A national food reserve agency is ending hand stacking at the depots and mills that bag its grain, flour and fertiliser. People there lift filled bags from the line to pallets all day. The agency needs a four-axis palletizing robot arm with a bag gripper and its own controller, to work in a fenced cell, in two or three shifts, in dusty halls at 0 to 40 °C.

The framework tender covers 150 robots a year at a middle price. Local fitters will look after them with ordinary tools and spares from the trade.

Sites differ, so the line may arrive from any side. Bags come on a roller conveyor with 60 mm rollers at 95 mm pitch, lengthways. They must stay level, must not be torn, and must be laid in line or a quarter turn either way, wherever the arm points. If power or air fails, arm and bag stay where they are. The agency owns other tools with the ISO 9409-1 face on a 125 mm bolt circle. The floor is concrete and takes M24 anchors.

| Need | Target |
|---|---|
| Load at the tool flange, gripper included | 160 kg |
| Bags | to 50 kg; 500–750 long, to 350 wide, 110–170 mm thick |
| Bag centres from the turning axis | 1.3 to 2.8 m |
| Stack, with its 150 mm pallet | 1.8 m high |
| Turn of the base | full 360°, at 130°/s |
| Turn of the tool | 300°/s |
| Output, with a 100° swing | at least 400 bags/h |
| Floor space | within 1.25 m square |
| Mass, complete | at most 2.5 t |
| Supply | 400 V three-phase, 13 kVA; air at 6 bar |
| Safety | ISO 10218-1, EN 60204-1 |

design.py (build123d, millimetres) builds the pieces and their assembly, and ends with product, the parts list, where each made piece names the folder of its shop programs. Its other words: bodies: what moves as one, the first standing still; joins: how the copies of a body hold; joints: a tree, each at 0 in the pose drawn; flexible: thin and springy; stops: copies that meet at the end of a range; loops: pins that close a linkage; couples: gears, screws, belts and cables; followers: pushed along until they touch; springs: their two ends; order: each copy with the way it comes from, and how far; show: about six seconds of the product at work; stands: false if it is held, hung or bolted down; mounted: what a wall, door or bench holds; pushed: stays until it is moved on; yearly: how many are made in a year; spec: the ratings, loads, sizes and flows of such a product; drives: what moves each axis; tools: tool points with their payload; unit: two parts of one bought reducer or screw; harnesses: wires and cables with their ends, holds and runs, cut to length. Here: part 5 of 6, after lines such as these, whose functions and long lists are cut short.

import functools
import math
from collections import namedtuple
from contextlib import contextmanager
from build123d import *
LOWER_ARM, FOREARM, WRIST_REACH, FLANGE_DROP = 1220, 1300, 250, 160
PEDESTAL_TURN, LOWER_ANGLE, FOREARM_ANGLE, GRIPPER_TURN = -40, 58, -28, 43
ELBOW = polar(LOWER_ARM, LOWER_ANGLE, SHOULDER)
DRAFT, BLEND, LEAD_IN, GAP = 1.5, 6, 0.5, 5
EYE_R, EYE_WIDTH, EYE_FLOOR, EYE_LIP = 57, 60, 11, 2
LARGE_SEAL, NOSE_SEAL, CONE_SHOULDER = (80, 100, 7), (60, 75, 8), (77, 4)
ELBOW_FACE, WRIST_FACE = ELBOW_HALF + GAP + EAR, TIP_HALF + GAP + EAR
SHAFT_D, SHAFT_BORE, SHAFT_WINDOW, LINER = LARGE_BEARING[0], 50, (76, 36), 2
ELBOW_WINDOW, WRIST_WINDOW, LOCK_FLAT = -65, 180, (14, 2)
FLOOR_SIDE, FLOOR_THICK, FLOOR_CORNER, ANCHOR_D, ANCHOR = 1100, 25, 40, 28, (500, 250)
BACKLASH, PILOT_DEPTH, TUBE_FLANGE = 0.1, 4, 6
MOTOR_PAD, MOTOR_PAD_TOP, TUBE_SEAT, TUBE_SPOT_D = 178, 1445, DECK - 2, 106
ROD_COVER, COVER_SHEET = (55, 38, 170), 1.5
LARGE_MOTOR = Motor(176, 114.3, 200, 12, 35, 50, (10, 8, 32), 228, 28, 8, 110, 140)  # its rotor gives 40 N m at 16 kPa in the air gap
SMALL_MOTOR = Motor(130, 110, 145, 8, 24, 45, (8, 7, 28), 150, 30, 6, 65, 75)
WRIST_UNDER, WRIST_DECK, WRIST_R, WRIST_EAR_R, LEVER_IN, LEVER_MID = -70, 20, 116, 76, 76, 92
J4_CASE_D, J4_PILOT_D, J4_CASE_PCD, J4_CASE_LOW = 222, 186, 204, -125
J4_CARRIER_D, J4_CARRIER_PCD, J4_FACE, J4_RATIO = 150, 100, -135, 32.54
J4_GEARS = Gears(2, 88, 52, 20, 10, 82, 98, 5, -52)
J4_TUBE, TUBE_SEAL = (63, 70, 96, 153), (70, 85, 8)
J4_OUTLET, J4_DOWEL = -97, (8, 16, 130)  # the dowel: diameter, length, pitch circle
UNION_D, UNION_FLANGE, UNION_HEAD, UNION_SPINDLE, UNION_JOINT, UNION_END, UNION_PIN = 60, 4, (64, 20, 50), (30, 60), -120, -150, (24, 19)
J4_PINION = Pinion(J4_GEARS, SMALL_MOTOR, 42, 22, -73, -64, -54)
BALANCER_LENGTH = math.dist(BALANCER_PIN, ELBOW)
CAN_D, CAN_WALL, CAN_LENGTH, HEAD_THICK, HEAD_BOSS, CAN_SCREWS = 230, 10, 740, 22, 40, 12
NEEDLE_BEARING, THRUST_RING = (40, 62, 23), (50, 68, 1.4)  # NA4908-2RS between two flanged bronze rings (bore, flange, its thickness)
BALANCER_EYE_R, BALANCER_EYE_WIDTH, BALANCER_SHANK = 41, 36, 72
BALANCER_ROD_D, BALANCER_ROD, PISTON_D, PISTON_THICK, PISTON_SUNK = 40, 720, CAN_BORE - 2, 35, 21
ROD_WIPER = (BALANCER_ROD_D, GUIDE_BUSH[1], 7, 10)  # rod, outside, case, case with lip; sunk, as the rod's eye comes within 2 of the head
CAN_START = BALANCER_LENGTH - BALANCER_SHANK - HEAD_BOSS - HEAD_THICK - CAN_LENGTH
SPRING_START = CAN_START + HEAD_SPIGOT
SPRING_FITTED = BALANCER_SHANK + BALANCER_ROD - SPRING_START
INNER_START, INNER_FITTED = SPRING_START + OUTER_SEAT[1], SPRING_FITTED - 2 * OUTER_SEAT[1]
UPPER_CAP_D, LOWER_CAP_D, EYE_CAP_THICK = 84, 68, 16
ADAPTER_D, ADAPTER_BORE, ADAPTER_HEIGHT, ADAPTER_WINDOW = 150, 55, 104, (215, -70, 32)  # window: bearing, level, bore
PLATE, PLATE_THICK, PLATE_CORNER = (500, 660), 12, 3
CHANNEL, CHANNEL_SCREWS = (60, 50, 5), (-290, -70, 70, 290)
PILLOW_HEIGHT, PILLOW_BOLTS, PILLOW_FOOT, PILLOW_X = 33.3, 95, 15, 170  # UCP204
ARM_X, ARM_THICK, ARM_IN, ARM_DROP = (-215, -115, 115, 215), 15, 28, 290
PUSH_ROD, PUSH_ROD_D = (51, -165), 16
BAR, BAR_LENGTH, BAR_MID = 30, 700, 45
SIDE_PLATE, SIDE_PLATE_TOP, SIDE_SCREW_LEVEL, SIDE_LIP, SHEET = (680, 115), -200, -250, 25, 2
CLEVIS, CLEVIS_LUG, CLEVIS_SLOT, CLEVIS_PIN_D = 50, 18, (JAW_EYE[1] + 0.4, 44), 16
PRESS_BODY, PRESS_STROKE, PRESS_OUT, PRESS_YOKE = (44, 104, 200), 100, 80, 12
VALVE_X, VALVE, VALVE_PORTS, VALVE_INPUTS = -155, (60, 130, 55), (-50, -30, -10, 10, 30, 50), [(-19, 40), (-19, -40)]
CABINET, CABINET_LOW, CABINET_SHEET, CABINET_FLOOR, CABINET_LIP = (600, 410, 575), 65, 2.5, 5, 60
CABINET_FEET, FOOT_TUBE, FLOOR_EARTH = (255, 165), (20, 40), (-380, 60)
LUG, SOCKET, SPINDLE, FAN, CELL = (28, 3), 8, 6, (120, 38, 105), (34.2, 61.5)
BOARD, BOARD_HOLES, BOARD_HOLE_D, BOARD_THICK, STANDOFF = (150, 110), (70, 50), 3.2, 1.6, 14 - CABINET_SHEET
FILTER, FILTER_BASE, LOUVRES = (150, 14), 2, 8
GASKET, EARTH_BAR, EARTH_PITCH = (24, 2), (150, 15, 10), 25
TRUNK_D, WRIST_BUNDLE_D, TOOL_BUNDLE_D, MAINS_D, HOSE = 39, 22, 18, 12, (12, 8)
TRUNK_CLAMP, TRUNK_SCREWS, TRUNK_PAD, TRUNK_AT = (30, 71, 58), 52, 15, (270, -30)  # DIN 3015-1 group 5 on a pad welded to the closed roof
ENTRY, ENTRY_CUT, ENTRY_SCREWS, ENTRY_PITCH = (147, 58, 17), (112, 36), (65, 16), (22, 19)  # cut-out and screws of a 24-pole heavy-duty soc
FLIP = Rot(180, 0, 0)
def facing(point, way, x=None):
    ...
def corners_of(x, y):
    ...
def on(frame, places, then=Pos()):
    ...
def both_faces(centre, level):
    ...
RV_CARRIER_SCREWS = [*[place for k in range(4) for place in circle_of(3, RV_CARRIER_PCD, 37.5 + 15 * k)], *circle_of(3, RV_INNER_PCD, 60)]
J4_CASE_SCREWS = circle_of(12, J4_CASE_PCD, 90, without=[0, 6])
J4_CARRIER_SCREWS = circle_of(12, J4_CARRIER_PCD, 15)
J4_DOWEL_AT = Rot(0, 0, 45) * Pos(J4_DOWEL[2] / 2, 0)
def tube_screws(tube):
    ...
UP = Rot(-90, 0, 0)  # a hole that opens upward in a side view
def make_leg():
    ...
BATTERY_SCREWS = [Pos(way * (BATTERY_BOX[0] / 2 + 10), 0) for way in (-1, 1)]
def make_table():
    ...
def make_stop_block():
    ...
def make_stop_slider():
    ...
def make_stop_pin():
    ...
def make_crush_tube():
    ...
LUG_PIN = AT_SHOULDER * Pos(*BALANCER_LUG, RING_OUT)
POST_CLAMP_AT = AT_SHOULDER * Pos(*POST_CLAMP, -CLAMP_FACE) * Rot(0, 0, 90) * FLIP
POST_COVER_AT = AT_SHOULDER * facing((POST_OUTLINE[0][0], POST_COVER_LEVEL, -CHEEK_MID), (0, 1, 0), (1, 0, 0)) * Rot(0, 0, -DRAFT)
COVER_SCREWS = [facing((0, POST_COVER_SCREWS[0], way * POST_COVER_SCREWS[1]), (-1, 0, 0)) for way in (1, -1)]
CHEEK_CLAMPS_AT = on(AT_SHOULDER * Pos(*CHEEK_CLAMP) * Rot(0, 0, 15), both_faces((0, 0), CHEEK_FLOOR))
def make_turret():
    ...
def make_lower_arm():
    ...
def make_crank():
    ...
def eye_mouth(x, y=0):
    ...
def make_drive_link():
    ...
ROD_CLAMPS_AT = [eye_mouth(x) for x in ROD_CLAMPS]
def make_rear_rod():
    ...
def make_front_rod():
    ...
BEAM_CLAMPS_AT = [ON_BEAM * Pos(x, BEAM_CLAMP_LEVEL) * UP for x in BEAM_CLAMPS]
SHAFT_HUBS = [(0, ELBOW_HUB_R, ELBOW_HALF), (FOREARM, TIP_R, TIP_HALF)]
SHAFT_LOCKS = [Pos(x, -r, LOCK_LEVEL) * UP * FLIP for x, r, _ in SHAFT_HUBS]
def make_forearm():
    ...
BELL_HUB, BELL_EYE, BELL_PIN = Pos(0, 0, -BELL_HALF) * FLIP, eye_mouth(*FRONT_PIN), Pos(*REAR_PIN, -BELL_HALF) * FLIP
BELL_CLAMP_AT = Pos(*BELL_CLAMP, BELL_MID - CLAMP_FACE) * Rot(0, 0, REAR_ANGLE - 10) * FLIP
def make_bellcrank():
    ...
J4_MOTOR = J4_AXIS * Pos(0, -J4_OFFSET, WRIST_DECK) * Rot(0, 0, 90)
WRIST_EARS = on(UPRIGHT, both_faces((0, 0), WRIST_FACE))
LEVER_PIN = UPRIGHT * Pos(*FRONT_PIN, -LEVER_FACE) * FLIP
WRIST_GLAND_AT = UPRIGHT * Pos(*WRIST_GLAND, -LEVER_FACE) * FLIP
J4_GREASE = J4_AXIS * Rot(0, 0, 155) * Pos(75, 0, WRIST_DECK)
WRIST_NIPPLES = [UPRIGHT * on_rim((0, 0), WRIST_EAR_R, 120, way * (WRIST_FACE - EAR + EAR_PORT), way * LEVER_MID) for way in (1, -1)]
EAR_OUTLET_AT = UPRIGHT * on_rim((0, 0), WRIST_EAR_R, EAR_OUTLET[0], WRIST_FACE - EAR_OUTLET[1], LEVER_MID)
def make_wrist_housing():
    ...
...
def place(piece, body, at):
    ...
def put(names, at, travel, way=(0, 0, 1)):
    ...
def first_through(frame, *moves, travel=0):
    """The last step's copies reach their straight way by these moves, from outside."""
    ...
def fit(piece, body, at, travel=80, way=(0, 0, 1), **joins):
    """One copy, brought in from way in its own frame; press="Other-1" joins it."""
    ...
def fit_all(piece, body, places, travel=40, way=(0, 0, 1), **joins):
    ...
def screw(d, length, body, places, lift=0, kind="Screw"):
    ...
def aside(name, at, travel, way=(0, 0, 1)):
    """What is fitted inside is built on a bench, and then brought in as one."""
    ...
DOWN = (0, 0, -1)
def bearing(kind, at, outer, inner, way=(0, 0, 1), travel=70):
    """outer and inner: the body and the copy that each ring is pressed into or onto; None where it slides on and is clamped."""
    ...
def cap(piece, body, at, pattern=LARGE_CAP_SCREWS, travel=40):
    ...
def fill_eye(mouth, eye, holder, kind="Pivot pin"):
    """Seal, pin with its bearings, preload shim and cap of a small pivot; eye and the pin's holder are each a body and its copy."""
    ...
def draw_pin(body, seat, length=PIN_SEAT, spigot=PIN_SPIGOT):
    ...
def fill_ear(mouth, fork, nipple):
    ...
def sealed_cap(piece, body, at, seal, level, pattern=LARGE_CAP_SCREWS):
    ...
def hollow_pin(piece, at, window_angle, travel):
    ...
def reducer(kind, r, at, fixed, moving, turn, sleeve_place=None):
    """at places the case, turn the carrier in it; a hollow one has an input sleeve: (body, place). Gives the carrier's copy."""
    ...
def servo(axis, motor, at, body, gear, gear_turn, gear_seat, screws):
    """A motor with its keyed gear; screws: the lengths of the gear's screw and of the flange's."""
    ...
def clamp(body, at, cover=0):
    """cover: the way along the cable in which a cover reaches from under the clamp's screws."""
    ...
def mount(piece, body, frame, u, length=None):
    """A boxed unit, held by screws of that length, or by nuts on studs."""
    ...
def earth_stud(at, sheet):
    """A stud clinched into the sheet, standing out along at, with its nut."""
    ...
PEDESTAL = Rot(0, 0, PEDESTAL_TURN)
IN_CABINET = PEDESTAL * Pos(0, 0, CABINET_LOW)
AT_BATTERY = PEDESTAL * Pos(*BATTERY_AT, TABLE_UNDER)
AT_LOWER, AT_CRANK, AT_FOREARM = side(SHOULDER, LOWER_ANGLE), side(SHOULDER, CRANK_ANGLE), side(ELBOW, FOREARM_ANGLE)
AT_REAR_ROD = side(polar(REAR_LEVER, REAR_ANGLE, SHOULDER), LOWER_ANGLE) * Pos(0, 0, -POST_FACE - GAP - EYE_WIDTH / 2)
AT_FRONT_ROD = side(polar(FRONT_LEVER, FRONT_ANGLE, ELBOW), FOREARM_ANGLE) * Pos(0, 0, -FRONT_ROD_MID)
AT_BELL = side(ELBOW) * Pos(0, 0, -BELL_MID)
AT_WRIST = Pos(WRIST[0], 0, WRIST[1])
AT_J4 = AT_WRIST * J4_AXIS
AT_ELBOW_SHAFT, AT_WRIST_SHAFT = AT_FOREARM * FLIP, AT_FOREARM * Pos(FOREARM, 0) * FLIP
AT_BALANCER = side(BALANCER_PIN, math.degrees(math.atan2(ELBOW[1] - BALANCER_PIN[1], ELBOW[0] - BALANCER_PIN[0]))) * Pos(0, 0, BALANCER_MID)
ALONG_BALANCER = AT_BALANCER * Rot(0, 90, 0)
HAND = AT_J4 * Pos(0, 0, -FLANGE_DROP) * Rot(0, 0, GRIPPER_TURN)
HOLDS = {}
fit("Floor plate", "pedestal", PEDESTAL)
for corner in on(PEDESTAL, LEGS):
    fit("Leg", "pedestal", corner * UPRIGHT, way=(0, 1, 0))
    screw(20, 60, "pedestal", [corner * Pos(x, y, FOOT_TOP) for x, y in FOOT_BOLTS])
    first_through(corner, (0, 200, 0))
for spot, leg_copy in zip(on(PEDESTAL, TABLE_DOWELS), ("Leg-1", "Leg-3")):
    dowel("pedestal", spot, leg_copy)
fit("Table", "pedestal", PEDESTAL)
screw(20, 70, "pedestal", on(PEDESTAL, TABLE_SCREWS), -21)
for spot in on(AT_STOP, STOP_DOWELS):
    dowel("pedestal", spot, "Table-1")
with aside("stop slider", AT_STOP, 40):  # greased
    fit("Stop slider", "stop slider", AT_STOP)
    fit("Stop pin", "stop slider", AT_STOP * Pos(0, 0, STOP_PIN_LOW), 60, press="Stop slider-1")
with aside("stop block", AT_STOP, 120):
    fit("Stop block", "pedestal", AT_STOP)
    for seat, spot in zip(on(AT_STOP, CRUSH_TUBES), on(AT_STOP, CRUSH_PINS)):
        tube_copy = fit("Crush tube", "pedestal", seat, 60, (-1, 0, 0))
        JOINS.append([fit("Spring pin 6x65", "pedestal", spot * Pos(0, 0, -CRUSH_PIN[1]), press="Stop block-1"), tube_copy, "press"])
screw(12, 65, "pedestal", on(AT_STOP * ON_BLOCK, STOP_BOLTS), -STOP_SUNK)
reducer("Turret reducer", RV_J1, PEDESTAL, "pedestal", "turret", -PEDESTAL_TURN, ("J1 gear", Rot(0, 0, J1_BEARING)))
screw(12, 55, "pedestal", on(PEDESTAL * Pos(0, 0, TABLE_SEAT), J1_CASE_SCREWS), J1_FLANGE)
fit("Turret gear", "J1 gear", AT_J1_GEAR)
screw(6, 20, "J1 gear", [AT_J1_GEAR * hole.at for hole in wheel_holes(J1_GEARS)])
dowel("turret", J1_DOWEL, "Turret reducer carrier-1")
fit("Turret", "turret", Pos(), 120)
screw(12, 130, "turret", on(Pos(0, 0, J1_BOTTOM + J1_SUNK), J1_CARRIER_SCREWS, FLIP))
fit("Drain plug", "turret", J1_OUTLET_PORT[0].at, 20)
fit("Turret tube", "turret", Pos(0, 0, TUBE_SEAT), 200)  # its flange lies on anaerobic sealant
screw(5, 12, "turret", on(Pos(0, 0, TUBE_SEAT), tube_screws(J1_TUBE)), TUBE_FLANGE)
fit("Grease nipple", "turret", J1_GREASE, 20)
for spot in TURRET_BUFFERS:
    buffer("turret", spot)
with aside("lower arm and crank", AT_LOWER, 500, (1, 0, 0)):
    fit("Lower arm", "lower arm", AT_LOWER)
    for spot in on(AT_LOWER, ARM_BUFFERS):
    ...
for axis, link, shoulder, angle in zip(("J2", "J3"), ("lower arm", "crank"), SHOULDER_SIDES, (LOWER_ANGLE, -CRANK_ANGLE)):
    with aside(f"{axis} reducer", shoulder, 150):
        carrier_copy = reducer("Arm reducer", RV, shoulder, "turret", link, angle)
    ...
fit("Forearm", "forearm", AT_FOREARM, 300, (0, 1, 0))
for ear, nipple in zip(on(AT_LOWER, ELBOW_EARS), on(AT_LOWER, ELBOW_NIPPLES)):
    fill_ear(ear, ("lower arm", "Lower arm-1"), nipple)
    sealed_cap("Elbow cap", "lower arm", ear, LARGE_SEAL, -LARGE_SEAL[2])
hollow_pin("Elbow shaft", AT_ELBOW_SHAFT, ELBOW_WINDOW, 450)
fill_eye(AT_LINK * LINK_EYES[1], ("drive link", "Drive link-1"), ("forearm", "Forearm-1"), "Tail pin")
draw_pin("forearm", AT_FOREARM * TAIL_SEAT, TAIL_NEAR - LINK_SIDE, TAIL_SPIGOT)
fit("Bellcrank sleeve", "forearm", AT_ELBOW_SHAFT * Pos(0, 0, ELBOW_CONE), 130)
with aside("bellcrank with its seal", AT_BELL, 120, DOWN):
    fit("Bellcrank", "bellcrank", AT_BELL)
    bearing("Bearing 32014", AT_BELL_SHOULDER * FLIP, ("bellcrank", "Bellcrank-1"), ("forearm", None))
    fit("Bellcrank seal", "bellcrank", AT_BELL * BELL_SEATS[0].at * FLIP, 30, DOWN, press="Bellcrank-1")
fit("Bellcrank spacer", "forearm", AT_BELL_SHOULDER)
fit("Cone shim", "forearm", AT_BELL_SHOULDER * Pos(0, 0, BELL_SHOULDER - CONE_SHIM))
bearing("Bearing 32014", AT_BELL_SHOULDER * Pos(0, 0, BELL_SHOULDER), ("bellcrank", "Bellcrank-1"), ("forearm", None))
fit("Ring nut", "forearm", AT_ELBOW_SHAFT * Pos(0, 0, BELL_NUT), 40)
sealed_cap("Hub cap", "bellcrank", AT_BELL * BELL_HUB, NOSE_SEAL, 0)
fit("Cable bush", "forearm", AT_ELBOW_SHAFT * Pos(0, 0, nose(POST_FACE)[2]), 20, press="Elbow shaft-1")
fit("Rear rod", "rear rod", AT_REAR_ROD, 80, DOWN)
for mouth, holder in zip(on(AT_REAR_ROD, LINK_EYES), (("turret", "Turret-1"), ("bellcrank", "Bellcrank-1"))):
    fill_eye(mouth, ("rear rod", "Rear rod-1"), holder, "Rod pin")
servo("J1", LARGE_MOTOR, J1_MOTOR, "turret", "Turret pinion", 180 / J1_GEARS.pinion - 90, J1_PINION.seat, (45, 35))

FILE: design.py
# Wrist with J4, and the second levelling loop
AT_J4_GEAR = AT_J4 * Rot(0, 0, -90) * Pos(0, 0, J4_GEARS.level)
with aside("wrist", AT_WRIST, 200, (1, 0, 0)):
    fit("Wrist housing", "wrist", AT_WRIST)
    with aside("J4 drive", AT_J4, 80, DOWN):
        reducer("Wrist reducer", RV_J4, AT_J4, "wrist", "hand", GRIPPER_TURN, ("J4 gear", AT_J4 * Rot(0, 0, -90)))
        fit("Dowel 8x16", "hand", HAND * J4_DOWEL_AT * Pos(0, 0, TOOL_THICK - J4_DOWEL[1] / 2), 20, DOWN, press="Wrist reducer carrier-1")
        fit("Wrist gear", "J4 gear", AT_J4_GEAR)
        screw(5, 20, "J4 gear", [AT_J4_GEAR * hole.at for hole in wheel_holes(J4_GEARS)])
        fit("Seal 70", "hand", AT_J4 * Pos(0, 0, J4_FACE + 4), 30, DOWN, press="Wrist reducer carrier-1")
    screw(8, 70, "wrist", on(AT_J4 * Pos(0, 0, J4_CASE_LOW), J4_CASE_SCREWS, FLIP))
    with aside("tool flange", HAND, 30, DOWN):
        fit("Tool flange", "hand", HAND)
        fit("Spring pin 6x45", "hand", HAND * facing((UNION_PIN[0], 0, UNION_PIN[1]), (1, 0, 0)), 60, press="Tool flange-1")
    screw(8, 30, "hand", on(HAND, J4_CARRIER_SCREWS, FLIP), -9)
    fit("Wrist tube", "wrist", AT_J4 * Pos(0, 0, WRIST_DECK), 170)  # its flange lies on anaerobic sealant
    put([place("Union stator", "wrist", AT_J4), place("Union rotor", "hand", AT_J4 * Rot(0, 0, GRIPPER_TURN))], AT_J4, 200)
    screw(5, 20, "wrist", on(AT_J4 * Pos(0, 0, UNION_TOP), tube_screws(J4_TUBE)))
    fit("Grease nipple", "wrist", AT_WRIST * J4_GREASE, 20)
    fit("Drain plug", "wrist", AT_J4 * J4_OUTLET_PORT[0].at, 20)
    servo("J4", SMALL_MOTOR, AT_WRIST * J4_MOTOR, "wrist", "Wrist pinion", 180 / J4_GEARS.pinion, J4_PINION.seat, (35, 30))
for ear, nipple in zip(on(AT_WRIST, WRIST_EARS), on(AT_WRIST, WRIST_NIPPLES)):
    fill_ear(ear, ("wrist", "Wrist housing-1"), nipple)
hollow_pin("Wrist shaft", AT_WRIST_SHAFT, WRIST_WINDOW, 290)
fit("Ring nut", "forearm", AT_WRIST_SHAFT * Pos(0, 0, WRIST_CONE), 40)
for lock, (_, hub_r, _) in zip(SHAFT_LOCKS, SHAFT_HUBS):
    fit("Set screw M12x30", "forearm", AT_FOREARM * lock * Pos(0, 0, 30 + SHAFT_D / 2 - LOCK_FLAT[1] - hub_r), 50)
cap("Wrist cap", "wrist", AT_WRIST * WRIST_EARS[0])
fit("Drain plug", "wrist", AT_WRIST * EAR_OUTLET_AT * Pos(0, 0, -LEAD_IN), 20)
sealed_cap("Cable cap", "wrist", AT_WRIST * WRIST_EARS[1], NOSE_SEAL, 0)
fit("Cable bush", "forearm", AT_WRIST_SHAFT * Pos(0, 0, nose(WRIST_FACE)[2]), 20, press="Wrist shaft-1")
fit("Front rod", "front rod", AT_FRONT_ROD, 150, (0, 1, 0))
fill_eye(AT_FRONT_ROD * eye_mouth(FOREARM), ("front rod", "Front rod-1"), ("wrist", "Wrist housing-1"))
fill_eye(AT_BELL * BELL_EYE, ("bellcrank", "Bellcrank-1"), ("front rod", "Front rod-1"))
draw_pin("wrist", AT_WRIST * LEVER_PIN)
draw_pin("front rod", AT_FRONT_ROD * eye_mouth(0), EYE_WIDTH)

# Balancer: closed under a press, then hung on its two pins
CAN_LOW, CAN_HIGH = ALONG_BALANCER * Pos(0, 0, CAN_START) * FLIP, ALONG_BALANCER * Pos(0, 0, CAN_START + CAN_LENGTH)
BALANCER_EYES = [AT_BALANCER, AT_BALANCER * Pos(BALANCER_LENGTH, 0) * Rot(0, 0, 180)]
AT_PISTON = ALONG_BALANCER * Pos(0, 0, BALANCER_SHANK + BALANCER_ROD)
SPRINGS = {"Inner spring": (INNER_START, INNER_FITTED), "Balancer spring": (SPRING_START, SPRING_FITTED)}
fit("Balancer pin", "turret", LUG_PIN)
draw_pin("turret", LUG_PIN)
with aside("balancer", AT_BALANCER, 60):
    fit("Balancer rod", "balancer rod", ALONG_BALANCER * Pos(0, 0, BALANCER_SHANK))
    fit("Piston", "balancer rod", AT_PISTON)
    screw(20, 50, "balancer rod", [AT_PISTON], PISTON_THICK - PISTON_SUNK)
    fit("Guide ring", "balancer rod", AT_PISTON * Pos(0, 0, RING_GROOVE[1]), 50, snap="Piston-1")
    for piece, (start, _) in SPRINGS.items():
        fit(piece, "balancer can", ALONG_BALANCER * Pos(0, 0, start), 750, DOWN)
    fit("Balancer can", "balancer can", ALONG_BALANCER * Pos(0, 0, CAN_START), 750)
    with aside("rod head", CAN_LOW, 450):
        fit("Rod head", "balancer can", CAN_LOW)
        fit("Guide bush", "balancer can", CAN_LOW * Pos(0, 0, BUSH_FLOOR), press="Rod head-1")
        fit("Rod wiper", "balancer can", CAN_LOW * Pos(0, 0, HEAD_THICK - ROD_WIPER[3]), press="Rod head-1")
        fit("Vent filter", "balancer can", CAN_LOW * CAN_VENT, 20)
        fit("Spring guide", "balancer can", CAN_LOW * GUIDE_AT)
        for spot in on(CAN_LOW * GUIDE_AT, GUIDE_SCREWS):
            screw(5, 16, "balancer can", [spot], kind="Sunk screw")
    fit("Eye head", "balancer can", CAN_HIGH)
    fit("Small grease nipple", "balancer can", CAN_HIGH * HEAD_GREASE, 20)
    for head in (CAN_LOW, CAN_HIGH):
        screw(5, 30, "balancer can", on(head, CAN_RING), HEAD_THICK)
    for eye, eye_body, pin_body in zip(BALANCER_EYES, ("balancer rod", "balancer can"), ("turret", "forearm")):
        fit("Stud M20x50", eye_body, eye * Pos(BALANCER_SHANK - 21, 0) * INWARD, 40)
        eye_copy = fit("Balancer eye", eye_body, eye, 40, (-1, 0, 0))
        bearing("Needle bearing", eye * Pos(0, 0, -NEEDLE_BEARING[2] / 2), (eye_body, eye_copy), (pin_body, None))
        for face in both_faces((0, 0), BALANCER_EYE_WIDTH / 2):
            fit("Thrust ring", eye_body, eye * face, 20, press=eye_copy)
for eye, piece, pin_body in zip(on(Pos(), BALANCER_EYES, Pos(0, 0, NEEDLE_BEARING[2] / 2)), ("Lower eye cap", "Upper eye cap"), ("turret", "forearm")):
    fit(piece, pin_body, eye, 30)
    screw(10, 35, pin_body, [eye], EYE_CAP_THICK, "Sunk screw")

# Controller and encoder batteries
FEET = on(PEDESTAL * Pos(0, 0, FLOOR_THICK), corners_of(*CABINET_FEET))
OUTSIDE_WALL = Pos(0, 0, -CABINET_SHEET) * FLIP
AT_TRUNK_CLAMP, AT_ENTRY = IN_CABINET * Pos(*TRUNK_AT, CABINET[2] + TRUNK_PAD), IN_CABINET * ENTRY_AT
ON_EARTH_BAR = on(IN_CABINET * EARTH_BAR_AT * Pos(0, 0, EARTH_BAR[2]), EARTH_SCREWS)
fit_all("Cabinet foot", "pedestal", FEET, 80)
first_through(PEDESTAL, (900, 0, 0))
with aside("cabinet", IN_CABINET, 900, (1, 0, 0)):
    fit("Cabinet floor", "pedestal", IN_CABINET)
    fit("Cabinet shell", "pedestal", IN_CABINET, weld="Cabinet floor-1")  # MIG stitches
    for wall_unit in WALL_UNITS.values():
        fit_all("Clinch stud", "pedestal", on(IN_CABINET * wall_unit.at, wall_unit.screws(), Pos(0, 0, -CABINET_SHEET)), 20, DOWN, press="Cabinet shell-1")
    fit_all("Standoff", "pedestal", on(IN_CABINET * BOARD_AT, corners_of(*BOARD_HOLES), Pos(0, 0, -CABINET_SHEET)), 20, DOWN, press="Cabinet shell-1")
    fit_all("Clinch nut", "pedestal", on(IN_CABINET * FRONT, DOOR_SCREWS, OUTSIDE_WALL), 20, press="Cabinet shell-1")
    for spots in OUTER_NUTS:
        fit_all("Clinch nut", "pedestal", on(IN_CABINET, spots, OUTSIDE_WALL), 20, press="Cabinet shell-1")
    FRAME_STUD = earth_stud(IN_CABINET * FRAME_EARTH_AT * OUTSIDE_WALL, "Cabinet shell-1")
    fit("Cabinet roof", "pedestal", IN_CABINET * Pos(0, 0, ROOF_LEVEL), weld="Cabinet shell-1")
    fit("Clamp pad", "pedestal", AT_TRUNK_CLAMP * Pos(0, 0, -TRUNK_PAD), 30, weld="Cabinet roof-1")
    for level, sheet in ((CABINET_FLOOR + DOOR_RAIL[1] / 2, "Cabinet floor-1"), (ROOF_LEVEL - DOOR_RAIL[1] / 2, "Cabinet roof-1")):
        fit("Door rail", "pedestal", IN_CABINET * FRONT * Pos(0, level - CABINET[2] / 2, -CABINET_SHEET), 30, weld=sheet)
    for piece, (spot, d) in (PANEL_SOCKETS | {"Stop button": (STOP_AT, 22), "Mains gland": (MAINS_AT, 25)}).items():
        outside = IN_CABINET * spot * OUTSIDE_WALL
        fit(piece, "pedestal", outside, 60)
        fit(f"Panel nut M{d}", "pedestal", outside * OUTSIDE_WALL, 50)
        if piece == "Stop button":
            first_through(PEDESTAL, (120, 0, -80), (0, -400, 0))
    fit("Fan", "pedestal", IN_CABINET * FAN_AT)
    fit("Air filter", "pedestal", IN_CABINET * FAN_AT * OUTSIDE_WALL * Rot(0, 0, 180))
    screw(4, 50, "pedestal", on(IN_CABINET * FAN_AT, FAN_SCREWS, OUTSIDE_WALL), FILTER_BASE)
    fit_all("Lock nut M4", "pedestal", on(IN_CABINET * FAN_AT, FAN_SCREWS, Pos(0, 0, FAN[1])), 20)
    for piece, wall_unit in WALL_UNITS.items():
        mount(piece, "pedestal", IN_CABINET, wall_unit)
    fit("Switch knob", "pedestal", IN_CABINET * MAIN_SWITCH.at * OUTSIDE_WALL, 30, press="Main switch-1")
    for piece, outer_unit in (("Braking resistor", RESISTOR), ("Air valve", AIR_VALVE)):
        fit(piece, "pedestal", IN_CABINET * outer_unit.at)
        screw(5, 8, "pedestal", on(IN_CABINET * outer_unit.at, outer_unit.screws()), LUG[1])
    fit("Air duct", "pedestal", IN_CABINET * DUCT_AT)
    screw(5, 8, "pedestal", on(IN_CABINET * DUCT_AT, DUCT_SCREWS), COVER_SHEET)
    fit("Stop board", "pedestal", IN_CABINET * BOARD_AT * Pos(0, 0, STANDOFF))
    screw(3, 8, "pedestal", on(IN_CABINET * BOARD_AT, corners_of(*BOARD_HOLES)), STANDOFF + BOARD_THICK)
    first_through(PEDESTAL, (-100, 0, -80), (0, -500, 0), travel=150)
    mount("Transformer", "pedestal", IN_CABINET, TRANSFORMER, 8)
    first_through(PEDESTAL, (0, -500, 0), travel=220)
    fit("Earth bar", "pedestal", IN_CABINET * EARTH_BAR_AT, 50)
    first_through(PEDESTAL, (0, -500, 0))
    screw(5, 16, "pedestal", ON_EARTH_BAR[::5])
    first_through(PEDESTAL, (0, -500, 0), travel=50)
    EARTH_TERMINALS = fit_all("Screw M5x8", "pedestal", ON_EARTH_BAR[1:5], 50)
    first_through(PEDESTAL, (0, -500, 0))
FLOOR_EARTH_SCREW = fit("Screw M5x8", "pedestal", PEDESTAL * Pos(*FLOOR_EARTH, FLOOR_THICK), 15)
first_through(PEDESTAL, (-400, 0, 0))
for foot, corner in zip(FEET, corners_of(*CABINET_FEET)):
    screw(10, 65, "pedestal", [foot], CABINET_LOW - FLOOR_THICK + CABINET_FLOOR)
    first_through(PEDESTAL, (0, -150 - corner.position.Y, 0), (-corner.position.X / 5, 0, 0), (0, -700, 0), travel=100)
with aside("batteries", AT_BATTERY, 60, DOWN):
    fit("Battery box", "pedestal", AT_BATTERY)
    fit_all("Cell", "pedestal", on(AT_BATTERY, CELLS), 80)
screw(6, 16, "pedestal", on(AT_BATTERY, BATTERY_SCREWS, FLIP), 4)
first_through(PEDESTAL, (0, -500, 0))

# Gripper
AT_PLATE = HAND * PLATE_AT
AT_YOKE = AT_PLATE * Pos(0, 0, -PRESS_BODY[2] - PRESS_YOKE - PRESS_OUT)
fit("Dowel 10x16", "hand", HAND * TOOL_DOWELS[0] * Pos(0, 0, -9), 20, DOWN, press="Tool flange-1")
with aside("adapter", HAND, 40, DOWN):
    fit("Adapter", "hand", HAND)
    fit_all("Dowel 10x16", "hand", on(HAND * Pos(0, 0, -ADAPTER_HEIGHT - 8), PLATE_DOWELS), 20, DOWN, press="Adapter-1")
with aside("gripper", HAND, 150, DOWN):
    fit("Gripper plate", "hand", AT_PLATE)
    for channel in on(HAND, CHANNELS):
        fit("Channel", "hand", channel)
        screw(6, 30, "hand", [channel * hole.at for hole in CHANNEL_HOLES], PLATE_THICK)
        fit_all("Lock nut M6", "hand", [channel * hole.at * Pos(0, 0, -CHANNEL[2]) * FLIP for hole in CHANNEL_HOLES], 15)
        first_through(channel, (60, 0, 0))
    mount("Valve block", "hand", HAND, VALVE_BLOCK, 12)
    put([place("Press cylinder", "hand", AT_PLATE), place("Press ram", "press", AT_YOKE)], AT_PLATE, 40, DOWN)
    screw(6, 25, "hand", on(AT_PLATE, PRESS_SCREWS), PLATE_THICK, "Sunk screw")
    for name, jaw in zip(("left", "right"), on(HAND, JAWS)):
        jaw_body, cylinder = f"{name} jaw", jaw * CYLINDER_AT
        with aside(jaw_body, jaw, 10, (0, -1, 0)):
            fit("Jaw shaft", jaw_body, jaw)
            with aside(f"{name} cylinder", jaw, 60, (0, -1, 0)):
                put([place("Jaw cylinder", f"{name} barrel", cylinder), place("Jaw ram", f"{name} ram", cylinder)], cylinder, 50)
                clevis_copy = fit("Clevis", "hand", jaw * CLEVIS_AT, 50, (0, 1, 0))
                fit("Dowel 16x50", "hand", jaw * CLEVIS_AT * Pos(0, 0, -CLEVIS / 2), 60, press=clevis_copy)
                fit("Set screw M6x10", "hand", jaw * CLEVIS_AT * CLEVIS_LOCK[0].at, 15)
                fit("Push rod", jaw_body, jaw * Pos(*PUSH_ROD), 60, DOWN)
            for way in (-1, 1):
                for x in (ARM_X[2], ARM_X[3]):
                    arm_copy = fit("Swing arm", jaw_body, jaw * Pos(0, 0, way * x), 140, (0, 0, way))
                    fit("Spring pin 6x45", jaw_body, jaw * Pos(23, 0, way * x) * INWARD, 55, press=arm_copy)
                    if x < PILLOW_X:
                        fit("Spring pin 6x45", jaw_body, jaw * Pos(*PUSH_ROD, way * x) * Pos(22.5, 0) * INWARD, 55, press=arm_copy)
                        block = jaw * Pos(0, 0, way * PILLOW_X)
                        put([place("Pillow block", "hand", block), place("Pillow insert", jaw_body, block)], block, 100, (0, 0, way))
                        fit("Set screw M6x6", jaw_body, block * GRUB_HOLE[0].at, 15)
        for spot in on(jaw, PILLOW_SCREWS):
            screw(10, 45, "hand", [spot], PLATE_THICK)
            fit("Lock nut M10", "hand", spot * Pos(0, 0, -PILLOW_FOOT) * FLIP, 20)
        screw(8, 25, "hand", on(jaw * CLEVIS_AT, CLEVIS_SCREWS), PLATE_THICK)
        fit("Side plate", jaw_body, jaw, 30, (-1, 0, 0))
        screw(5, 12, jaw_body, [jaw * hole.at for hole in SIDE_HOLES], kind="Button screw")
        first_through(jaw, (0, -150, 0))
for row, way in ((ADAPTER_SCREWS[::2], 1), (ADAPTER_SCREWS[1::2], -1)):
    screw(10, 130, "hand", on(AT_PLATE, row, FLIP))
    first_through(HAND, (0, way * 30, 0), (0, 0, -300))

# The harnesses are drawn in with their plugs on; then their split grips, glands and clamps are closed round them.
fit("Trunk grip", "turret", Pos(0, 0, TUBE_SEAT + TUBE_FLANGE), press="Turret tube-1")
fit("Wrist gland", "wrist", AT_WRIST * WRIST_GLAND_AT, 30)
fit("Tool grip", "hand", HAND * ADAPTER_PORT * Pos(0, 0, -2), 30, press="Adapter-1")
fit("Cable entry", "pedestal", AT_ENTRY, 30)  # on bare metal

screw(5, 25, "pedestal", on(AT_ENTRY, corners_of(*ENTRY_SCREWS)), ENTRY[2])
fit("Trunk clamp", "pedestal", AT_TRUNK_CLAMP)
first_through(PEDESTAL, (600, 0, 0))
screw(6, 70, "pedestal", on(AT_TRUNK_CLAMP, TRUNK_HOLES), TRUNK_CLAMP[2])
first_through(PEDESTAL, (600, 0, 0))
HOLDS["post"] = clamp("turret", POST_CLAMP_AT)
HOLDS |= {f"cheek {k + 2}": clamp("turret", spot) for k, spot in enumerate(CHEEK_CLAMPS_AT)}
HOLDS["bell"] = clamp("bellcrank", AT_BELL * BELL_CLAMP_AT)
HOLDS |= {f"rod {k + 1}": clamp("rear rod", AT_REAR_ROD * spot, 1 - k) for k, spot in enumerate(ROD_CLAMPS_AT)}
HOLDS |= {f"beam {k + 1}": clamp("forearm", AT_FOREARM * spot) for k, spot in enumerate(BEAM_CLAMPS_AT)}
fit("Post cover", "turret", POST_COVER_AT, 150, (0, 1, 0))
screw(6, 16, "turret", on(POST_COVER_AT, COVER_SCREWS), CABINET_SHEET)

# Press plate, fingers and door
fit("Press plate", "press", AT_YOKE * Plane.YZ.location, 40, (0, -1, 0))
screw(5, 12, "press", on(AT_YOKE, PRESS_SCREWS, FLIP), SHEET)
for name, jaw in zip(("left", "right"), on(HAND, JAWS)):
    jaw_body, bar = f"{name} jaw", jaw * Pos(BAR_MID, -ARM_DROP - BAR / 2)
    with aside(f"{name} comb", jaw, 40, (0, -1, 0)):
        bar_copy = fit("Finger bar", jaw_body, bar)
        fingers = fit_all("Finger", jaw_body, [bar * Pos(0, BAR / 2, x) for x in FINGER_X], 40, (0, -1, 0))
        pins = fit_all("Spring pin 4x30", jaw_body, [bar * Pos(BAR / 2, 0, x) * INWARD for x in FINGER_X], press=bar_copy)
        JOINS.extend([pin, finger, "press"] for pin, finger in zip(pins, fingers))
    screw(8, 45, jaw_body, [bar * Pos(0, -BAR / 2, x) * UP * FLIP for x in ARM_X])
with aside("door", IN_CABINET * DOOR_AT, 600):
    fit("Cabinet door", "pedestal", IN_CABINET * DOOR_AT)
    DOOR_EARTH_STUD = earth_stud(IN_CABINET * DOOR_AT * DOOR_STUD * FLIP, "Cabinet door-1")
    fit("Door gasket", "pedestal", IN_CABINET * FRONT, 20, DOWN, glue="Cabinet door-1")
    for vent in on(IN_CABINET * DOOR_AT, DOOR_VENTS):
        fit("Air filter", "pedestal", vent, 20)
        screw(4, 12, "pedestal", on(vent, FAN_SCREWS), FILTER_BASE)
        fit_all("Lock nut M4", "pedestal", on(vent, FAN_SCREWS, OUTSIDE_WALL), 20)
screw(5, 12, "pedestal", on(IN_CABINET * DOOR_AT, DOOR_SCREWS), CABINET_SHEET)


# ======== Wiring
# 380 to 480 V 3~ 19 A: mains, main switch with its 20 A breaker, matching transformer.
# Earth: mains to the earth bar on the cabinet's floor; from there to transformer, controller and door, from the controller to each motor, from the cabinet to the floor plate.
# 400 V 3~ 19 A: transformer, two contactors in series, servo controller; its four amplifiers feed J1 to J3 (15 A, 4 mm2) and J4 (5 A, 1.5 mm2).
# The chopper feeds the braking resistor (750 V, 9 A); the thermal switches of resistor and transformer go to the controller, which drops the contactors.
# 24 V 8.3 A: power supply, on the transformer's fused 230 V tap, to the controller's logic, fans and valve outputs; over the contactors' fourth poles to its four brake outputs;
# over a 2 A fuse to stop board, pendant and fan. The brakes close without current.
# Stop: two channels of opposite polarity run through the stop buttons of cabinet, pendant and operator's box, then, as the box's mode switch stands, through the fence switch
# or the pendant's enabling switch. Each holds a force-guided relay, and that relay one contactor; they come on again only after a reset, and only if both contactors have opened.
# Air at 6 bar stays outside the cabinet: shut-off valve, 12 mm hose along the arm, rotary union, valve block, one valve for each cylinder. Shut, the first vents them all.
# The jaw cylinders' end switches and the valve block's pressure switch reach the controller's inputs by the tool cable, through the union's slip ring.
# Each encoder has a screened cable to the axis card, which also carries 6 V from the battery box.
# The screens of encoder and motor cables are earthed all round: by the metal plug shells at both ends, and by the cable entry's inserts, under which the jackets are ringed.
def plug(copy, at, kind, **more):
    return {"on": copy, "by": kind, "at": point(at), "out": toward(at), "row": toward(at, (1, 0, 0)), **more}


def socket(copy, u, name, frame=IN_CABINET, **more):
    return plug(copy, frame * u.at * u.sockets[name][0], u.sockets[name][1], **more)


def elbow(copy, at, turn, d=SWIVEL_D):
    return plug(copy, at * Rot(0, turn, 0) * Pos(0, 0, d / 2), "fitting")


def grip(copy, at, level, split=False):
    return {"by": copy, "at": point(at, 0, 0, level), "along": toward(at), **({"after": copy} if split else {})}


def led(frame, *spots):
    return [point(frame, *spot) for spot in spots]


def cable(kind, start, end, cores):
    """cores: (net, colour, amps), pin to like pin."""
    return {"kind": kind, "from": start, "to": end, "cores": [[net, str(k + 1), str(k + 1), colour, amps] for k, (net, colour, amps) in enumerate(cores)]}


def link(name, start, end, length, kind, cores=(), after="Transformer-1", way=(), **more):
    return {"name": name, "after": after, "ends": {"a": start | {"keyed": f"label {name}"}, "b": end | {"keyed": f"label {name}"}}, "runs": [["a", length, *way, "b"]], "cables": [cable(kind, "a", "b", cores) | more]}


def eyelet(copy, at, way):
    return {"on": copy, "by": "ring M5", "at": point(at), "out": toward(at, way), "row": toward(at)}


def strap(name, after, start, end, length):
    return {"name": name, "after": after, "ends": {"a": start, "b": end}, "runs": [["a", length, "b"]], "wires": [["PE", "a.1", "b.1", "4 mm2 green-yellow flex"]]}


def phases(prefix, amps):
    return [(f"{prefix}{k + 1}", colour, amps) for k, colour in enumerate(("brown", "black", "grey"))] + [("PE", "green-yellow", 0)]


def signals(amps, *nets):
    return [(net, colour, amps) for net, colour in zip(nets, ("brown", "white", "green", "yellow", "grey", "pink", "blue", "red", "black", "violet", "orange", "light blue"))]


def on_board(reference):
    return {"board": "Stop board-1", "ref": reference}


def behind(piece, kind):
    """The plug on the back of a button or socket in the cabinet's wall."""
    return plug(f"{piece}-1", IN_CABINET * PANEL_SOCKETS.get(piece, [STOP_AT])[0] * Pos(0, 0, 45 - CABINET_SHEET), kind)


def on_earth_bar(k, way):
    return eyelet(EARTH_TERMINALS[k], ON_EARTH_BAR[k + 1], (0, way, 0))


def tool_cables(signal_ends, air_ends):
    return [cable("10x0.25 torsion robot cable", *signal_ends, signals(0.1, "TOOL 24V", "GND", "JAWS OPEN", "JAWS SHUT", "PRESS", "AIR OK", *JAW_SIGNALS[0], *JAW_SIGNALS[1])),
            {"kind": f"PU hose {HOSE[0]}x{HOSE[1]}", "d": HOSE[0], "from": air_ends[0], "to": air_ends[1]}]


CONTROLLER, CODED = "Servo controller-1", {"keyed": "coded by axis"}
BOARD_PLUGS = {  # the stop board's connectors, and the net of each pin
    "J1": ("VIN", "GND"),
    "J2": ("+24V", "BUTTON1", "GND", "BUTTON2"),
    "J3": ("COIL1", "GND", "COIL2", "GND", "RESET", "MIRROR"),
    "J4": ("+24V", "ENABLE", "OK1", "OK2", "CHARGE", "STORE", "RESET", "START_KEY", "RESET_KEY", "MODE", "DATA_A", "DATA_B"),
    "J5": ("+24V", "GND"),
    "J6": ("BUTTON1", "PENDANT1", "BUTTON2", "PENDANT2", "TEACH1", "STOP1", "TEACH2", "STOP2", "+24V", "GND", "DATA_A", "DATA_B"),
    "J7": ("PENDANT1", "PENDANT2", "AUTO1", "TEACH1", "AUTO2", "TEACH2", "+24V", "START_KEY", "RESET_KEY", "MODE"),
    "J8": ("AUTO1", "STOP1", "AUTO2", "STOP2"),
}
MOTORS = [(1, "Large motor case", 3, LARGE_MOTOR), (2, "Large motor case", 1, LARGE_MOTOR), (3, "Large motor case", 2, LARGE_MOTOR), (4, "Small motor case", 1, SMALL_MOTOR)]
JAW_SIGNALS = [(f"{name} IS OPEN", f"{name} IS SHUT") for name in ("LEFT", "RIGHT")]
ARM_ENDS = {"tool": socket(CONTROLLER, AMPLIFIER, "tool", **CODED), "slip ring": plug("Union stator-1", AT_J4 * UNION_INLETS[1], "M12 12", **CODED),
            "backup": socket(CONTROLLER, AMPLIFIER, "battery", **CODED), "cells": plug("Battery box-1", AT_BATTERY * BATTERY_SOCKET, "M12 4"),
            "air in": socket("Air valve-1", AIR_VALVE, "out"), "union": plug("Union stator-1", AT_J4 * UNION_INLETS[0], "fitting")}
ARM_CABLES = [*tool_cables(("tool", "slip ring"), ("air in", "union")), cable("2x0.25 cable", "cells", "backup", signals(0.01, "6V", "6V return"))]
for n, piece, copy, motor in MOTORS:
    power, encoder = on(PLACES[piece][copy - 1], motor_sockets(motor))
    shell, core, amps = ("M23 6", 4, 15) if motor is LARGE_MOTOR else ("M17 6", 1.5, 5)
    ARM_ENDS |= {f"amp {n}": socket(CONTROLLER, AMPLIFIER, f"motor {n}", **CODED), f"motor {n}": plug(f"{piece}-{copy}", power, shell, **CODED),
                 f"card {n}": socket(CONTROLLER, AMPLIFIER, f"encoder {n}", **CODED), f"encoder {n}": plug(f"{piece}-{copy}", encoder, "M12 8", **CODED)}
    ARM_CABLES += [cable(f"6x{core} screened robot cable", f"amp {n}", f"motor {n}", [*phases(f"J{n} phase ", amps), (f"J{n} brake+", "red", 1), (f"J{n} brake-", "blue", 1)]),
                   cable("6x0.25 screened robot cable", f"card {n}", f"encoder {n}", signals(0.2, *(f"J{n} {net}" for net in ("5V", "0V", "data+", "data-", "6V", "6V return"))))]

FLOOR, AT_ELBOW = Pos(), Pos(ELBOW[0], 0, ELBOW[1])
HOLDS |= {"roof": grip("Trunk clamp-1", AT_TRUNK_CLAMP * Pos(0, 0, TRUNK_CLAMP[2] / 2) * INWARD, 0, split=True), "deck": grip("Trunk grip-1", FLOOR, TUBE_SEAT + TUBE_FLANGE - 15, split=True),
          "wrist": grip("Wrist gland-1", AT_WRIST * WRIST_GLAND_AT, 5, split=True)}
HOLDS |= {f"entry {end}": grip("Cable entry-1", AT_ENTRY * at, ENTRY[2] / 2, split=True) for end, (at, _) in INSERTS.items()}
TAILS = {"amp 1": (590, 375), "amp 2": (545, 375), "amp 3": (500, 375), "amp 4": (445, 380), "backup": (440, 350),  # inside the cabinet, and in the loop outside
         "card 1": (540, 325), "card 2": (510, 320), "card 3": (485, 320), "card 4": (460, 320), "tool": (410, 325)}
ARM_RUNS = [
    *[[end, inside, f"entry {end}", outside, "roof"] for end, (inside, outside) in TAILS.items()], ["air in", 450, "roof"], ["cells", 590, "roof"],
    {"via": ["roof", 1185, *led(PEDESTAL, (-170, -20, 850), (0, 0, 1100)), "deck"], "cover": "braid"},
    ["deck", 225, "motor 1"], ["deck", 250, "encoder 1"],
    *[{"via": ["deck", 500, *led(FLOOR, (62, way * 90, 1415), (28, way * 185, 1415), (55, way * 238, 1410)), f"cheek {n}"], "cover": "braid"} for n, way in ((2, -1), (3, 1))],
    *[[f"cheek {n}", 375, f"{kind} {n}"] for n in (2, 3) for kind in ("motor", "encoder")],
    {"via": ["deck", 635, *led(FLOOR, (-5, 90, 1425), (0, 220, 1435), (-45, 290, 1520), (-64, 305, 1650)), "post", 505, "rod 1", 372, "rod 2", 352, "rod 3", 630, "bell", 1240,
             *led(AT_ELBOW, (0, 400, 0), (0, 200, 0), (0, 50, 0)), *led(AT_FOREARM, (25, 55), (110, 170), (260, 200)), "beam 1", 525, "beam 2", 905,
             *led(AT_FOREARM, (FOREARM - 70, 0)), *led(AT_WRIST, (0, 50, 0), (0, 140, 0), (125, 260, 35)), "wrist"], "cover": "braid"},
    *[["wrist", 215, f"{kind} 4"] for kind in ("motor", "encoder")],
    ["wrist", 88, "slip ring"], ["wrist", 126, "union"],
]

CYLINDER_ENDS = [*[elbow(f"Jaw cylinder-{k + 1}", HAND * JAWS[k] * CYLINDER_AT * port, turn) for k, turns in enumerate(((180, 180), (60, 0))) for port, turn in zip(CYLINDER_PORTS, turns)],
                 *[elbow("Press cylinder-1", AT_PLATE * port, -90) for port in PRESS_PORTS]]
MAINS_WAY, MAINS_AMPS, AT_ROTOR = IN_CABINET * MAINS_AT * OUTSIDE_WALL, 19, PLACES["Union rotor"][0]
HARNESSES = [
    {"name": "Arm", "after": "Screw M10x130-4", "ends": ARM_ENDS, "holds": HOLDS, "runs": ARM_RUNS, "cables": ARM_CABLES},
    {"name": "Gripper", "after": "Screw M10x130-4", "holds": {"adapter": grip("Tool grip-1", HAND * ADAPTER_PORT, -10, split=True), "fork": {"at": point(HAND * ADAPTER_PORT, 0, 0, 6), "along": toward(HAND * ADAPTER_PORT)}},
     "ends": {"slip ring": plug("Union rotor-1", AT_ROTOR * UNION_OUTLETS[1], "lead"), "valves": socket("Valve block-1", VALVE_BLOCK, "signal", HAND),
              "union": plug("Union rotor-1", AT_ROTOR * UNION_OUTLETS[0], "fitting", after="Front rod-1"), "air": elbow("Valve block-1", HAND * VALVE_BLOCK.at * AIR_ELBOW, 90, AIR_ELBOW_D)},
     "runs": [["slip ring", 120, "adapter"], ["union", 123, "adapter", 16, "fork"], ["fork", 170, "valves"], ["fork", 107, "air"]], "cables": tool_cables(("slip ring", "valves"), ("union", "air"))},
    {"name": "Mains", "after": EARTH_TERMINALS[0], "holds": {"gland": grip("Mains gland-1", MAINS_WAY, 5)},
     "ends": {"plant": {"by": "open", "at": point(MAINS_WAY, 0, 0, 120), "out": toward(MAINS_WAY, DOWN)}, "switch": socket("Main switch-1", MAIN_SWITCH, "in", fitted_in_place=True),
              "jacket": {"by": "strip", "at": point(MAINS_WAY, 0, 0, -60), "along": toward(MAINS_WAY, DOWN)}, "earth": on_earth_bar(0, -1)},
     "runs": [["plant", 116, "gland", 65, "jacket"], ["jacket", 255, "switch"], ["jacket", 260, "earth"]],
     "cables": [cable("4x4 cable", "plant", "jacket", phases("L", MAINS_AMPS)) | {"d": MAINS_D}],
     "wires": [[net, f"jacket.{k + 1}", "earth.1" if net == "PE" else f"switch.{k + 1}", f"4 mm2 {colour} 600 V", amps] for k, (net, colour, amps) in enumerate(phases("L", MAINS_AMPS))]},
    link("Primary", socket("Main switch-1", MAIN_SWITCH, "out"), socket("Transformer-1", TRANSFORMER, "in"), 420, "3x4 cable", phases("T", MAINS_AMPS)[:3]),
    link("Secondary", socket("Transformer-1", TRANSFORMER, "out"), socket("Contactors-1", CONTACTORS, "in"), 135, "4x4 cable", phases("S", MAINS_AMPS)),
    link("Drive power", socket("Contactors-1", CONTACTORS, "out"), socket(CONTROLLER, AMPLIFIER, "power"), 350, "4x4 cable", phases("D", MAINS_AMPS)),
    link("Resistor", socket(CONTROLLER, AMPLIFIER, "resistor"), socket("Braking resistor-1", RESISTOR, "power"), 400, "3x1.5 screened cable 1000 V", [("DC+", "brown", 9), ("CHOPPER", "black", 9), ("PE", "green-yellow", 0)]),
    link("Resistor fan", socket(CONTROLLER, AMPLIFIER, "resistor fan"), socket("Braking resistor-1", RESISTOR, "fan"), 370, "4x0.75 cable", signals(0.3, "FAN 24V", "GND", "RESISTOR HOT 1", "RESISTOR HOT 2")),
    link("Overheat", socket(CONTROLLER, AMPLIFIER, "overheat"), socket("Transformer-1", TRANSFORMER, "overheat"), 225, "2x0.75 cable", signals(0.02, "TRANSFORMER HOT 1", "TRANSFORMER HOT 2")),
    link("Supply feed", socket("Transformer-1", TRANSFORMER, "aux"), socket("Power supply-1", SUPPLY, "in"), 190, "3x1.5 cable", [("230 V L", "brown", 1), ("230 V N", "blue", 1), ("PE", "green-yellow", 0)]),
    link("Logic supply", socket("Power supply-1", SUPPLY, "logic"), socket(CONTROLLER, AMPLIFIER, "24 V"), 220, "2x0.75 cable", signals(1.5, "VIN", "GND")),
    link("Brake supply", socket("Power supply-1", SUPPLY, "brakes"), socket("Contactors-1", CONTACTORS, "brakes in"), 90, "2x0.75 cable", signals(4, "VIN", "GND")),
    link("Brake feed", socket("Contactors-1", CONTACTORS, "brakes out"), socket(CONTROLLER, AMPLIFIER, "brakes"), 355, "2x0.75 cable", signals(4, "BRAKE 24V", "GND")),
    link("Board supply", socket("Power supply-1", SUPPLY, "out"), on_board("J1"), 185, "2x0.75 cable", signals(1.5, "VIN", "GND")),
    link("Stop button", behind("Stop button", "JST XH 4"), on_board("J2"), 540, "4x0.25 cable", signals(0.05, *BOARD_PLUGS["J2"])),
    link("Coils", socket("Contactors-1", CONTACTORS, "coils"), on_board("J3"), 210, "6x0.5 cable", signals(0.25, *BOARD_PLUGS["J3"])),
    link("Enable", socket(CONTROLLER, AMPLIFIER, "control"), on_board("J4"), 400, "12x0.2 screened cable", signals(0.5, *BOARD_PLUGS["J4"])),
    link("Fan lead", plug("Fan-1", IN_CABINET * FAN_AT * Pos(0, 0, FAN[1]), "lead"), on_board("J5"), 430, "2x0.25 cable", signals(0.25, *BOARD_PLUGS["J5"])),
    link("Pendant", behind("Pendant socket", "JST XH 12"), on_board("J6"), 575, "12x0.25 screened cable", signals(0.4, *BOARD_PLUGS["J6"])),
    link("Operator", behind("Operator socket", "JST XH 10"), on_board("J7"), 525, "10x0.25 cable", signals(0.05, *BOARD_PLUGS["J7"])),
    link("Fence", behind("Fence socket", "JST PH 4"), on_board("J8"), 510, "4x0.2 cable", signals(0.05, *BOARD_PLUGS["J8"])),
    link("Cell signals", behind("Cell socket", "JST PH 12"), socket(CONTROLLER, AMPLIFIER, "cell"), 265, "12x0.2 cable",
         signals(0.2, "CELL 24V", "CELL 0V", *(f"{way} {k + 1}" for way in ("IN", "OUT") for k in range(5)))),
    link("Network", behind("Network socket", "RJ45"), socket(CONTROLLER, AMPLIFIER, "network"), 240, "Cat6 cable", d=6),
    strap("Door earth", EARTH_TERMINALS[0], on_earth_bar(1, -1), eyelet(DOOR_EARTH_STUD, IN_CABINET * DOOR_AT * DOOR_STUD * FLIP, (0, 1, 0)), 350),
    strap("Controller earth", EARTH_TERMINALS[0], on_earth_bar(2, -1), socket(CONTROLLER, AMPLIFIER, "earth"), 155),
    strap("Transformer earth", EARTH_TERMINALS[0], on_earth_bar(3, -1), socket("Transformer-1", TRANSFORMER, "earth"), 240),
    strap("Frame earth", FLOOR_EARTH_SCREW, eyelet(FRAME_STUD, IN_CABINET * FRAME_EARTH_AT * OUTSIDE_WALL, (0, 1, 0)), eyelet(FLOOR_EARTH_SCREW, PEDESTAL * Pos(*FLOOR_EARTH, FLOOR_THICK), (1, 0, 0)), 130),
    *[link(f"End switches {k + 1}", plug(f"Jaw cylinder-{k + 1}", HAND * JAWS[k] * CYLINDER_AT * END_SWITCHES[0], "lead"),
           plug("Valve block-1", HAND * VALVE_BLOCK.at * Pos(*VALVE_INPUTS[1 - k], -PLATE_THICK - 4) * FLIP, "M8 4"), length, "4x0.14 robot cable",
           signals(0.02, "TOOL 24V", JAW_SIGNALS[k][0], "GND", JAW_SIGNALS[k][1]), after="Screw M10x130-4", way=way)
      for k, (length, way) in enumerate(((510, led(HAND, (150, -60, -180), (115, -62, -135), (0, -64, -130), (-125, -66, -135), (-168, -75, -185))), (100, ())))],
    *[link(f"Hose {k + 1}", plug("Valve block-1", HAND * VALVE_BLOCK.at * Pos(0, VALVE_PORTS[port], -PLATE_THICK - 4) * FLIP, "fitting"), end, length, "PU hose 6x4", after="Screw M10x130-4", d=6)
      for k, (port, length, end) in enumerate(zip((1, 5, 2, 0, 3, 4), (280, 335, 100, 160, 270, 265), CYLINDER_ENDS))],
]

def copies(piece, shape):
    return [at * shape for at in PLACES[piece]]


if __name__ == "__main__":
    assembly = Compound(children=[
        *copies("Floor plate", make_floor_plate()),  # Floor plate
        *copies("Leg", make_leg()),  # Leg
        *copies("Table", make_table()),  # Table
        *copies("Turret gear", make_turret_gear()),  # Turret gear
        *copies("Turret", make_turret()),  # Turret
        *copies("Turret tube", make_turret_tube()),  # Turret tube
        *copies("Lower arm", make_lower_arm()),  # Lower arm
        *copies("Crank", make_crank()),  # Crank
        *copies("Drive link", make_drive_link()),  # Drive link
        *copies("Pivot pin", make_pivot_pin()),  # Pivot pin
        *copies("Pivot cap", make_pivot_cap()),  # Pivot cap
        *copies("End washer", make_end_washer()),  # End washer
        *copies("Motor housing", make_motor_housing()),  # Motor housing
        *copies("Forearm", make_forearm()),  # Forearm
        *copies("Seal sleeve", make_seal_sleeve()),  # Seal sleeve
        *copies("Elbow cap", make_elbow_cap()),  # Elbow cap
        *copies("Elbow shaft", make_elbow_shaft()),  # Elbow shaft
        *copies("Tail pin", make_tail_pin()),  # Tail pin
        *copies("Bellcrank sleeve", make_bellcrank_sleeve()),  # Bellcrank sleeve
        *copies("Bellcrank", make_bellcrank()),  # Bellcrank
        *copies("Hub cap", make_cable_cap()),  # Hub cap
        *copies("Rear rod", make_rear_rod()),  # Rear rod
        *copies("Rod pin", make_rod_pin()),  # Rod pin
        *copies("Turret pinion", make_turret_pinion()),  # Turret pinion
        *copies("Wrist housing", make_wrist_housing()),  # Wrist housing
        *copies("Wrist gear", make_wrist_gear()),  # Wrist gear
        *copies("Tool flange", make_tool_flange()),  # Tool flange
        *copies("Wrist tube", make_wrist_tube()),  # Wrist tube
        *copies("Wrist pinion", make_wrist_pinion()),  # Wrist pinion
        *copies("Wrist shaft", make_wrist_shaft()),  # Wrist shaft
        *copies("Wrist cap", make_wrist_cap()),  # Wrist cap
        *copies("Cable cap", make_cable_cap()),  # Cable cap
        *copies("Front rod", make_front_rod()),  # Front rod
        *copies("Balancer pin", make_balancer_pin()),  # Balancer pin
        *copies("Balancer rod", make_balancer_rod()),  # Balancer rod
        *copies("Piston", make_piston()),  # Piston
        *copies("Balancer spring", make_balancer_spring()),  # Balancer spring
        *copies("Inner spring", make_inner_spring()),  # Inner spring
        *copies("Balancer can", make_balancer_can()),  # Balancer can
        *copies("Rod head", make_rod_head()),  # Rod head
        *copies("Eye head", make_eye_head()),  # Eye head
        *copies("Balancer eye", make_balancer_eye()),  # Balancer eye
        *copies("Lower eye cap", make_lower_eye_cap()),  # Lower eye cap
        *copies("Upper eye cap", make_upper_eye_cap()),  # Upper eye cap
        *copies("Cabinet foot", make_cabinet_foot()),  # Cabinet foot
        *copies("Cabinet floor", make_cabinet_floor()),  # Cabinet floor
        *copies("Cabinet shell", make_cabinet_shell()),  # Cabinet shell
        *copies("Cabinet roof", make_cabinet_roof()),  # Cabinet roof
        *copies("Stop board", make_stop_board()),  # Stop board
        *copies("Adapter", make_adapter()),  # Adapter
        *copies("Gripper plate", make_gripper_plate()),  # Gripper plate
        *copies("Channel", make_channel()),  # Channel

        *copies("Jaw shaft", make_jaw_shaft()),  # Jaw shaft
        *copies("Clevis", make_clevis()),  # Clevis
        *copies("Push rod", make_push_rod()),  # Push rod
        *copies("Swing arm", make_swing_arm()),  # Swing arm
        *copies("Side plate", make_side_plate()),  # Side plate
        *copies("Press plate", make_press_plate()),  # Press plate
        *copies("Finger bar", make_finger_bar()),  # Finger bar
        *copies("Finger", make_finger()),  # Finger
        *copies("Cabinet door", make_cabinet_door()),  # Cabinet door
        *copies("Stop block", make_stop_block()),  # Stop block
        *copies("Stop slider", make_stop_slider()),  # Stop slider
        *copies("Stop pin", make_stop_pin()),  # Stop pin
        *copies("Crush tube", make_crush_tube()),  # Crush tube
        *copies("Shoulder journal", make_shoulder_journal()),  # Shoulder journal
        *copies("Shoulder cap", make_shoulder_cap()),  # Shoulder cap
        *copies("Spring guide", make_spring_guide()),  # Spring guide
        *copies("Air duct", make_air_duct()),  # Air duct
        *copies("Clamp pad", make_clamp_pad()),  # Clamp pad
        *copies("Post cover", make_post_cover()),  # Post cover
        *copies("Rod cover", make_rod_cover()),  # Rod cover
        *copies("Bellcrank spacer", make_bellcrank_spacer()),  # Bellcrank spacer
        *copies("Thrust ring", make_thrust_ring()),  # Thrust ring
        *copies("Door rail", make_door_rail()),  # Door rail
        *copies("Turret reducer case", make_turret_reducer_case()),  # Turret reducer case
        *copies("Turret reducer carrier", make_turret_reducer_carrier()),  # Turret reducer carrier
        *copies("Turret reducer seal", lip_seal((RV_J1.carrier, RV_J1.bore, 9), squeeze=1.2)),  # Turret reducer seal
        *copies("Turret reducer face O-ring", O_RINGS["Turret reducer face O-ring"].part()),  # Turret reducer face O-ring
        *copies("Turret reducer tube O-ring", O_RINGS["Turret reducer tube O-ring"].part()),  # Turret reducer tube O-ring
        *copies("Turret reducer bearing", main_bearing(RV_J1)),  # Turret reducer bearing
        *copies("Turret reducer disc", cycloid_disc(RV_J1)),  # Turret reducer disc
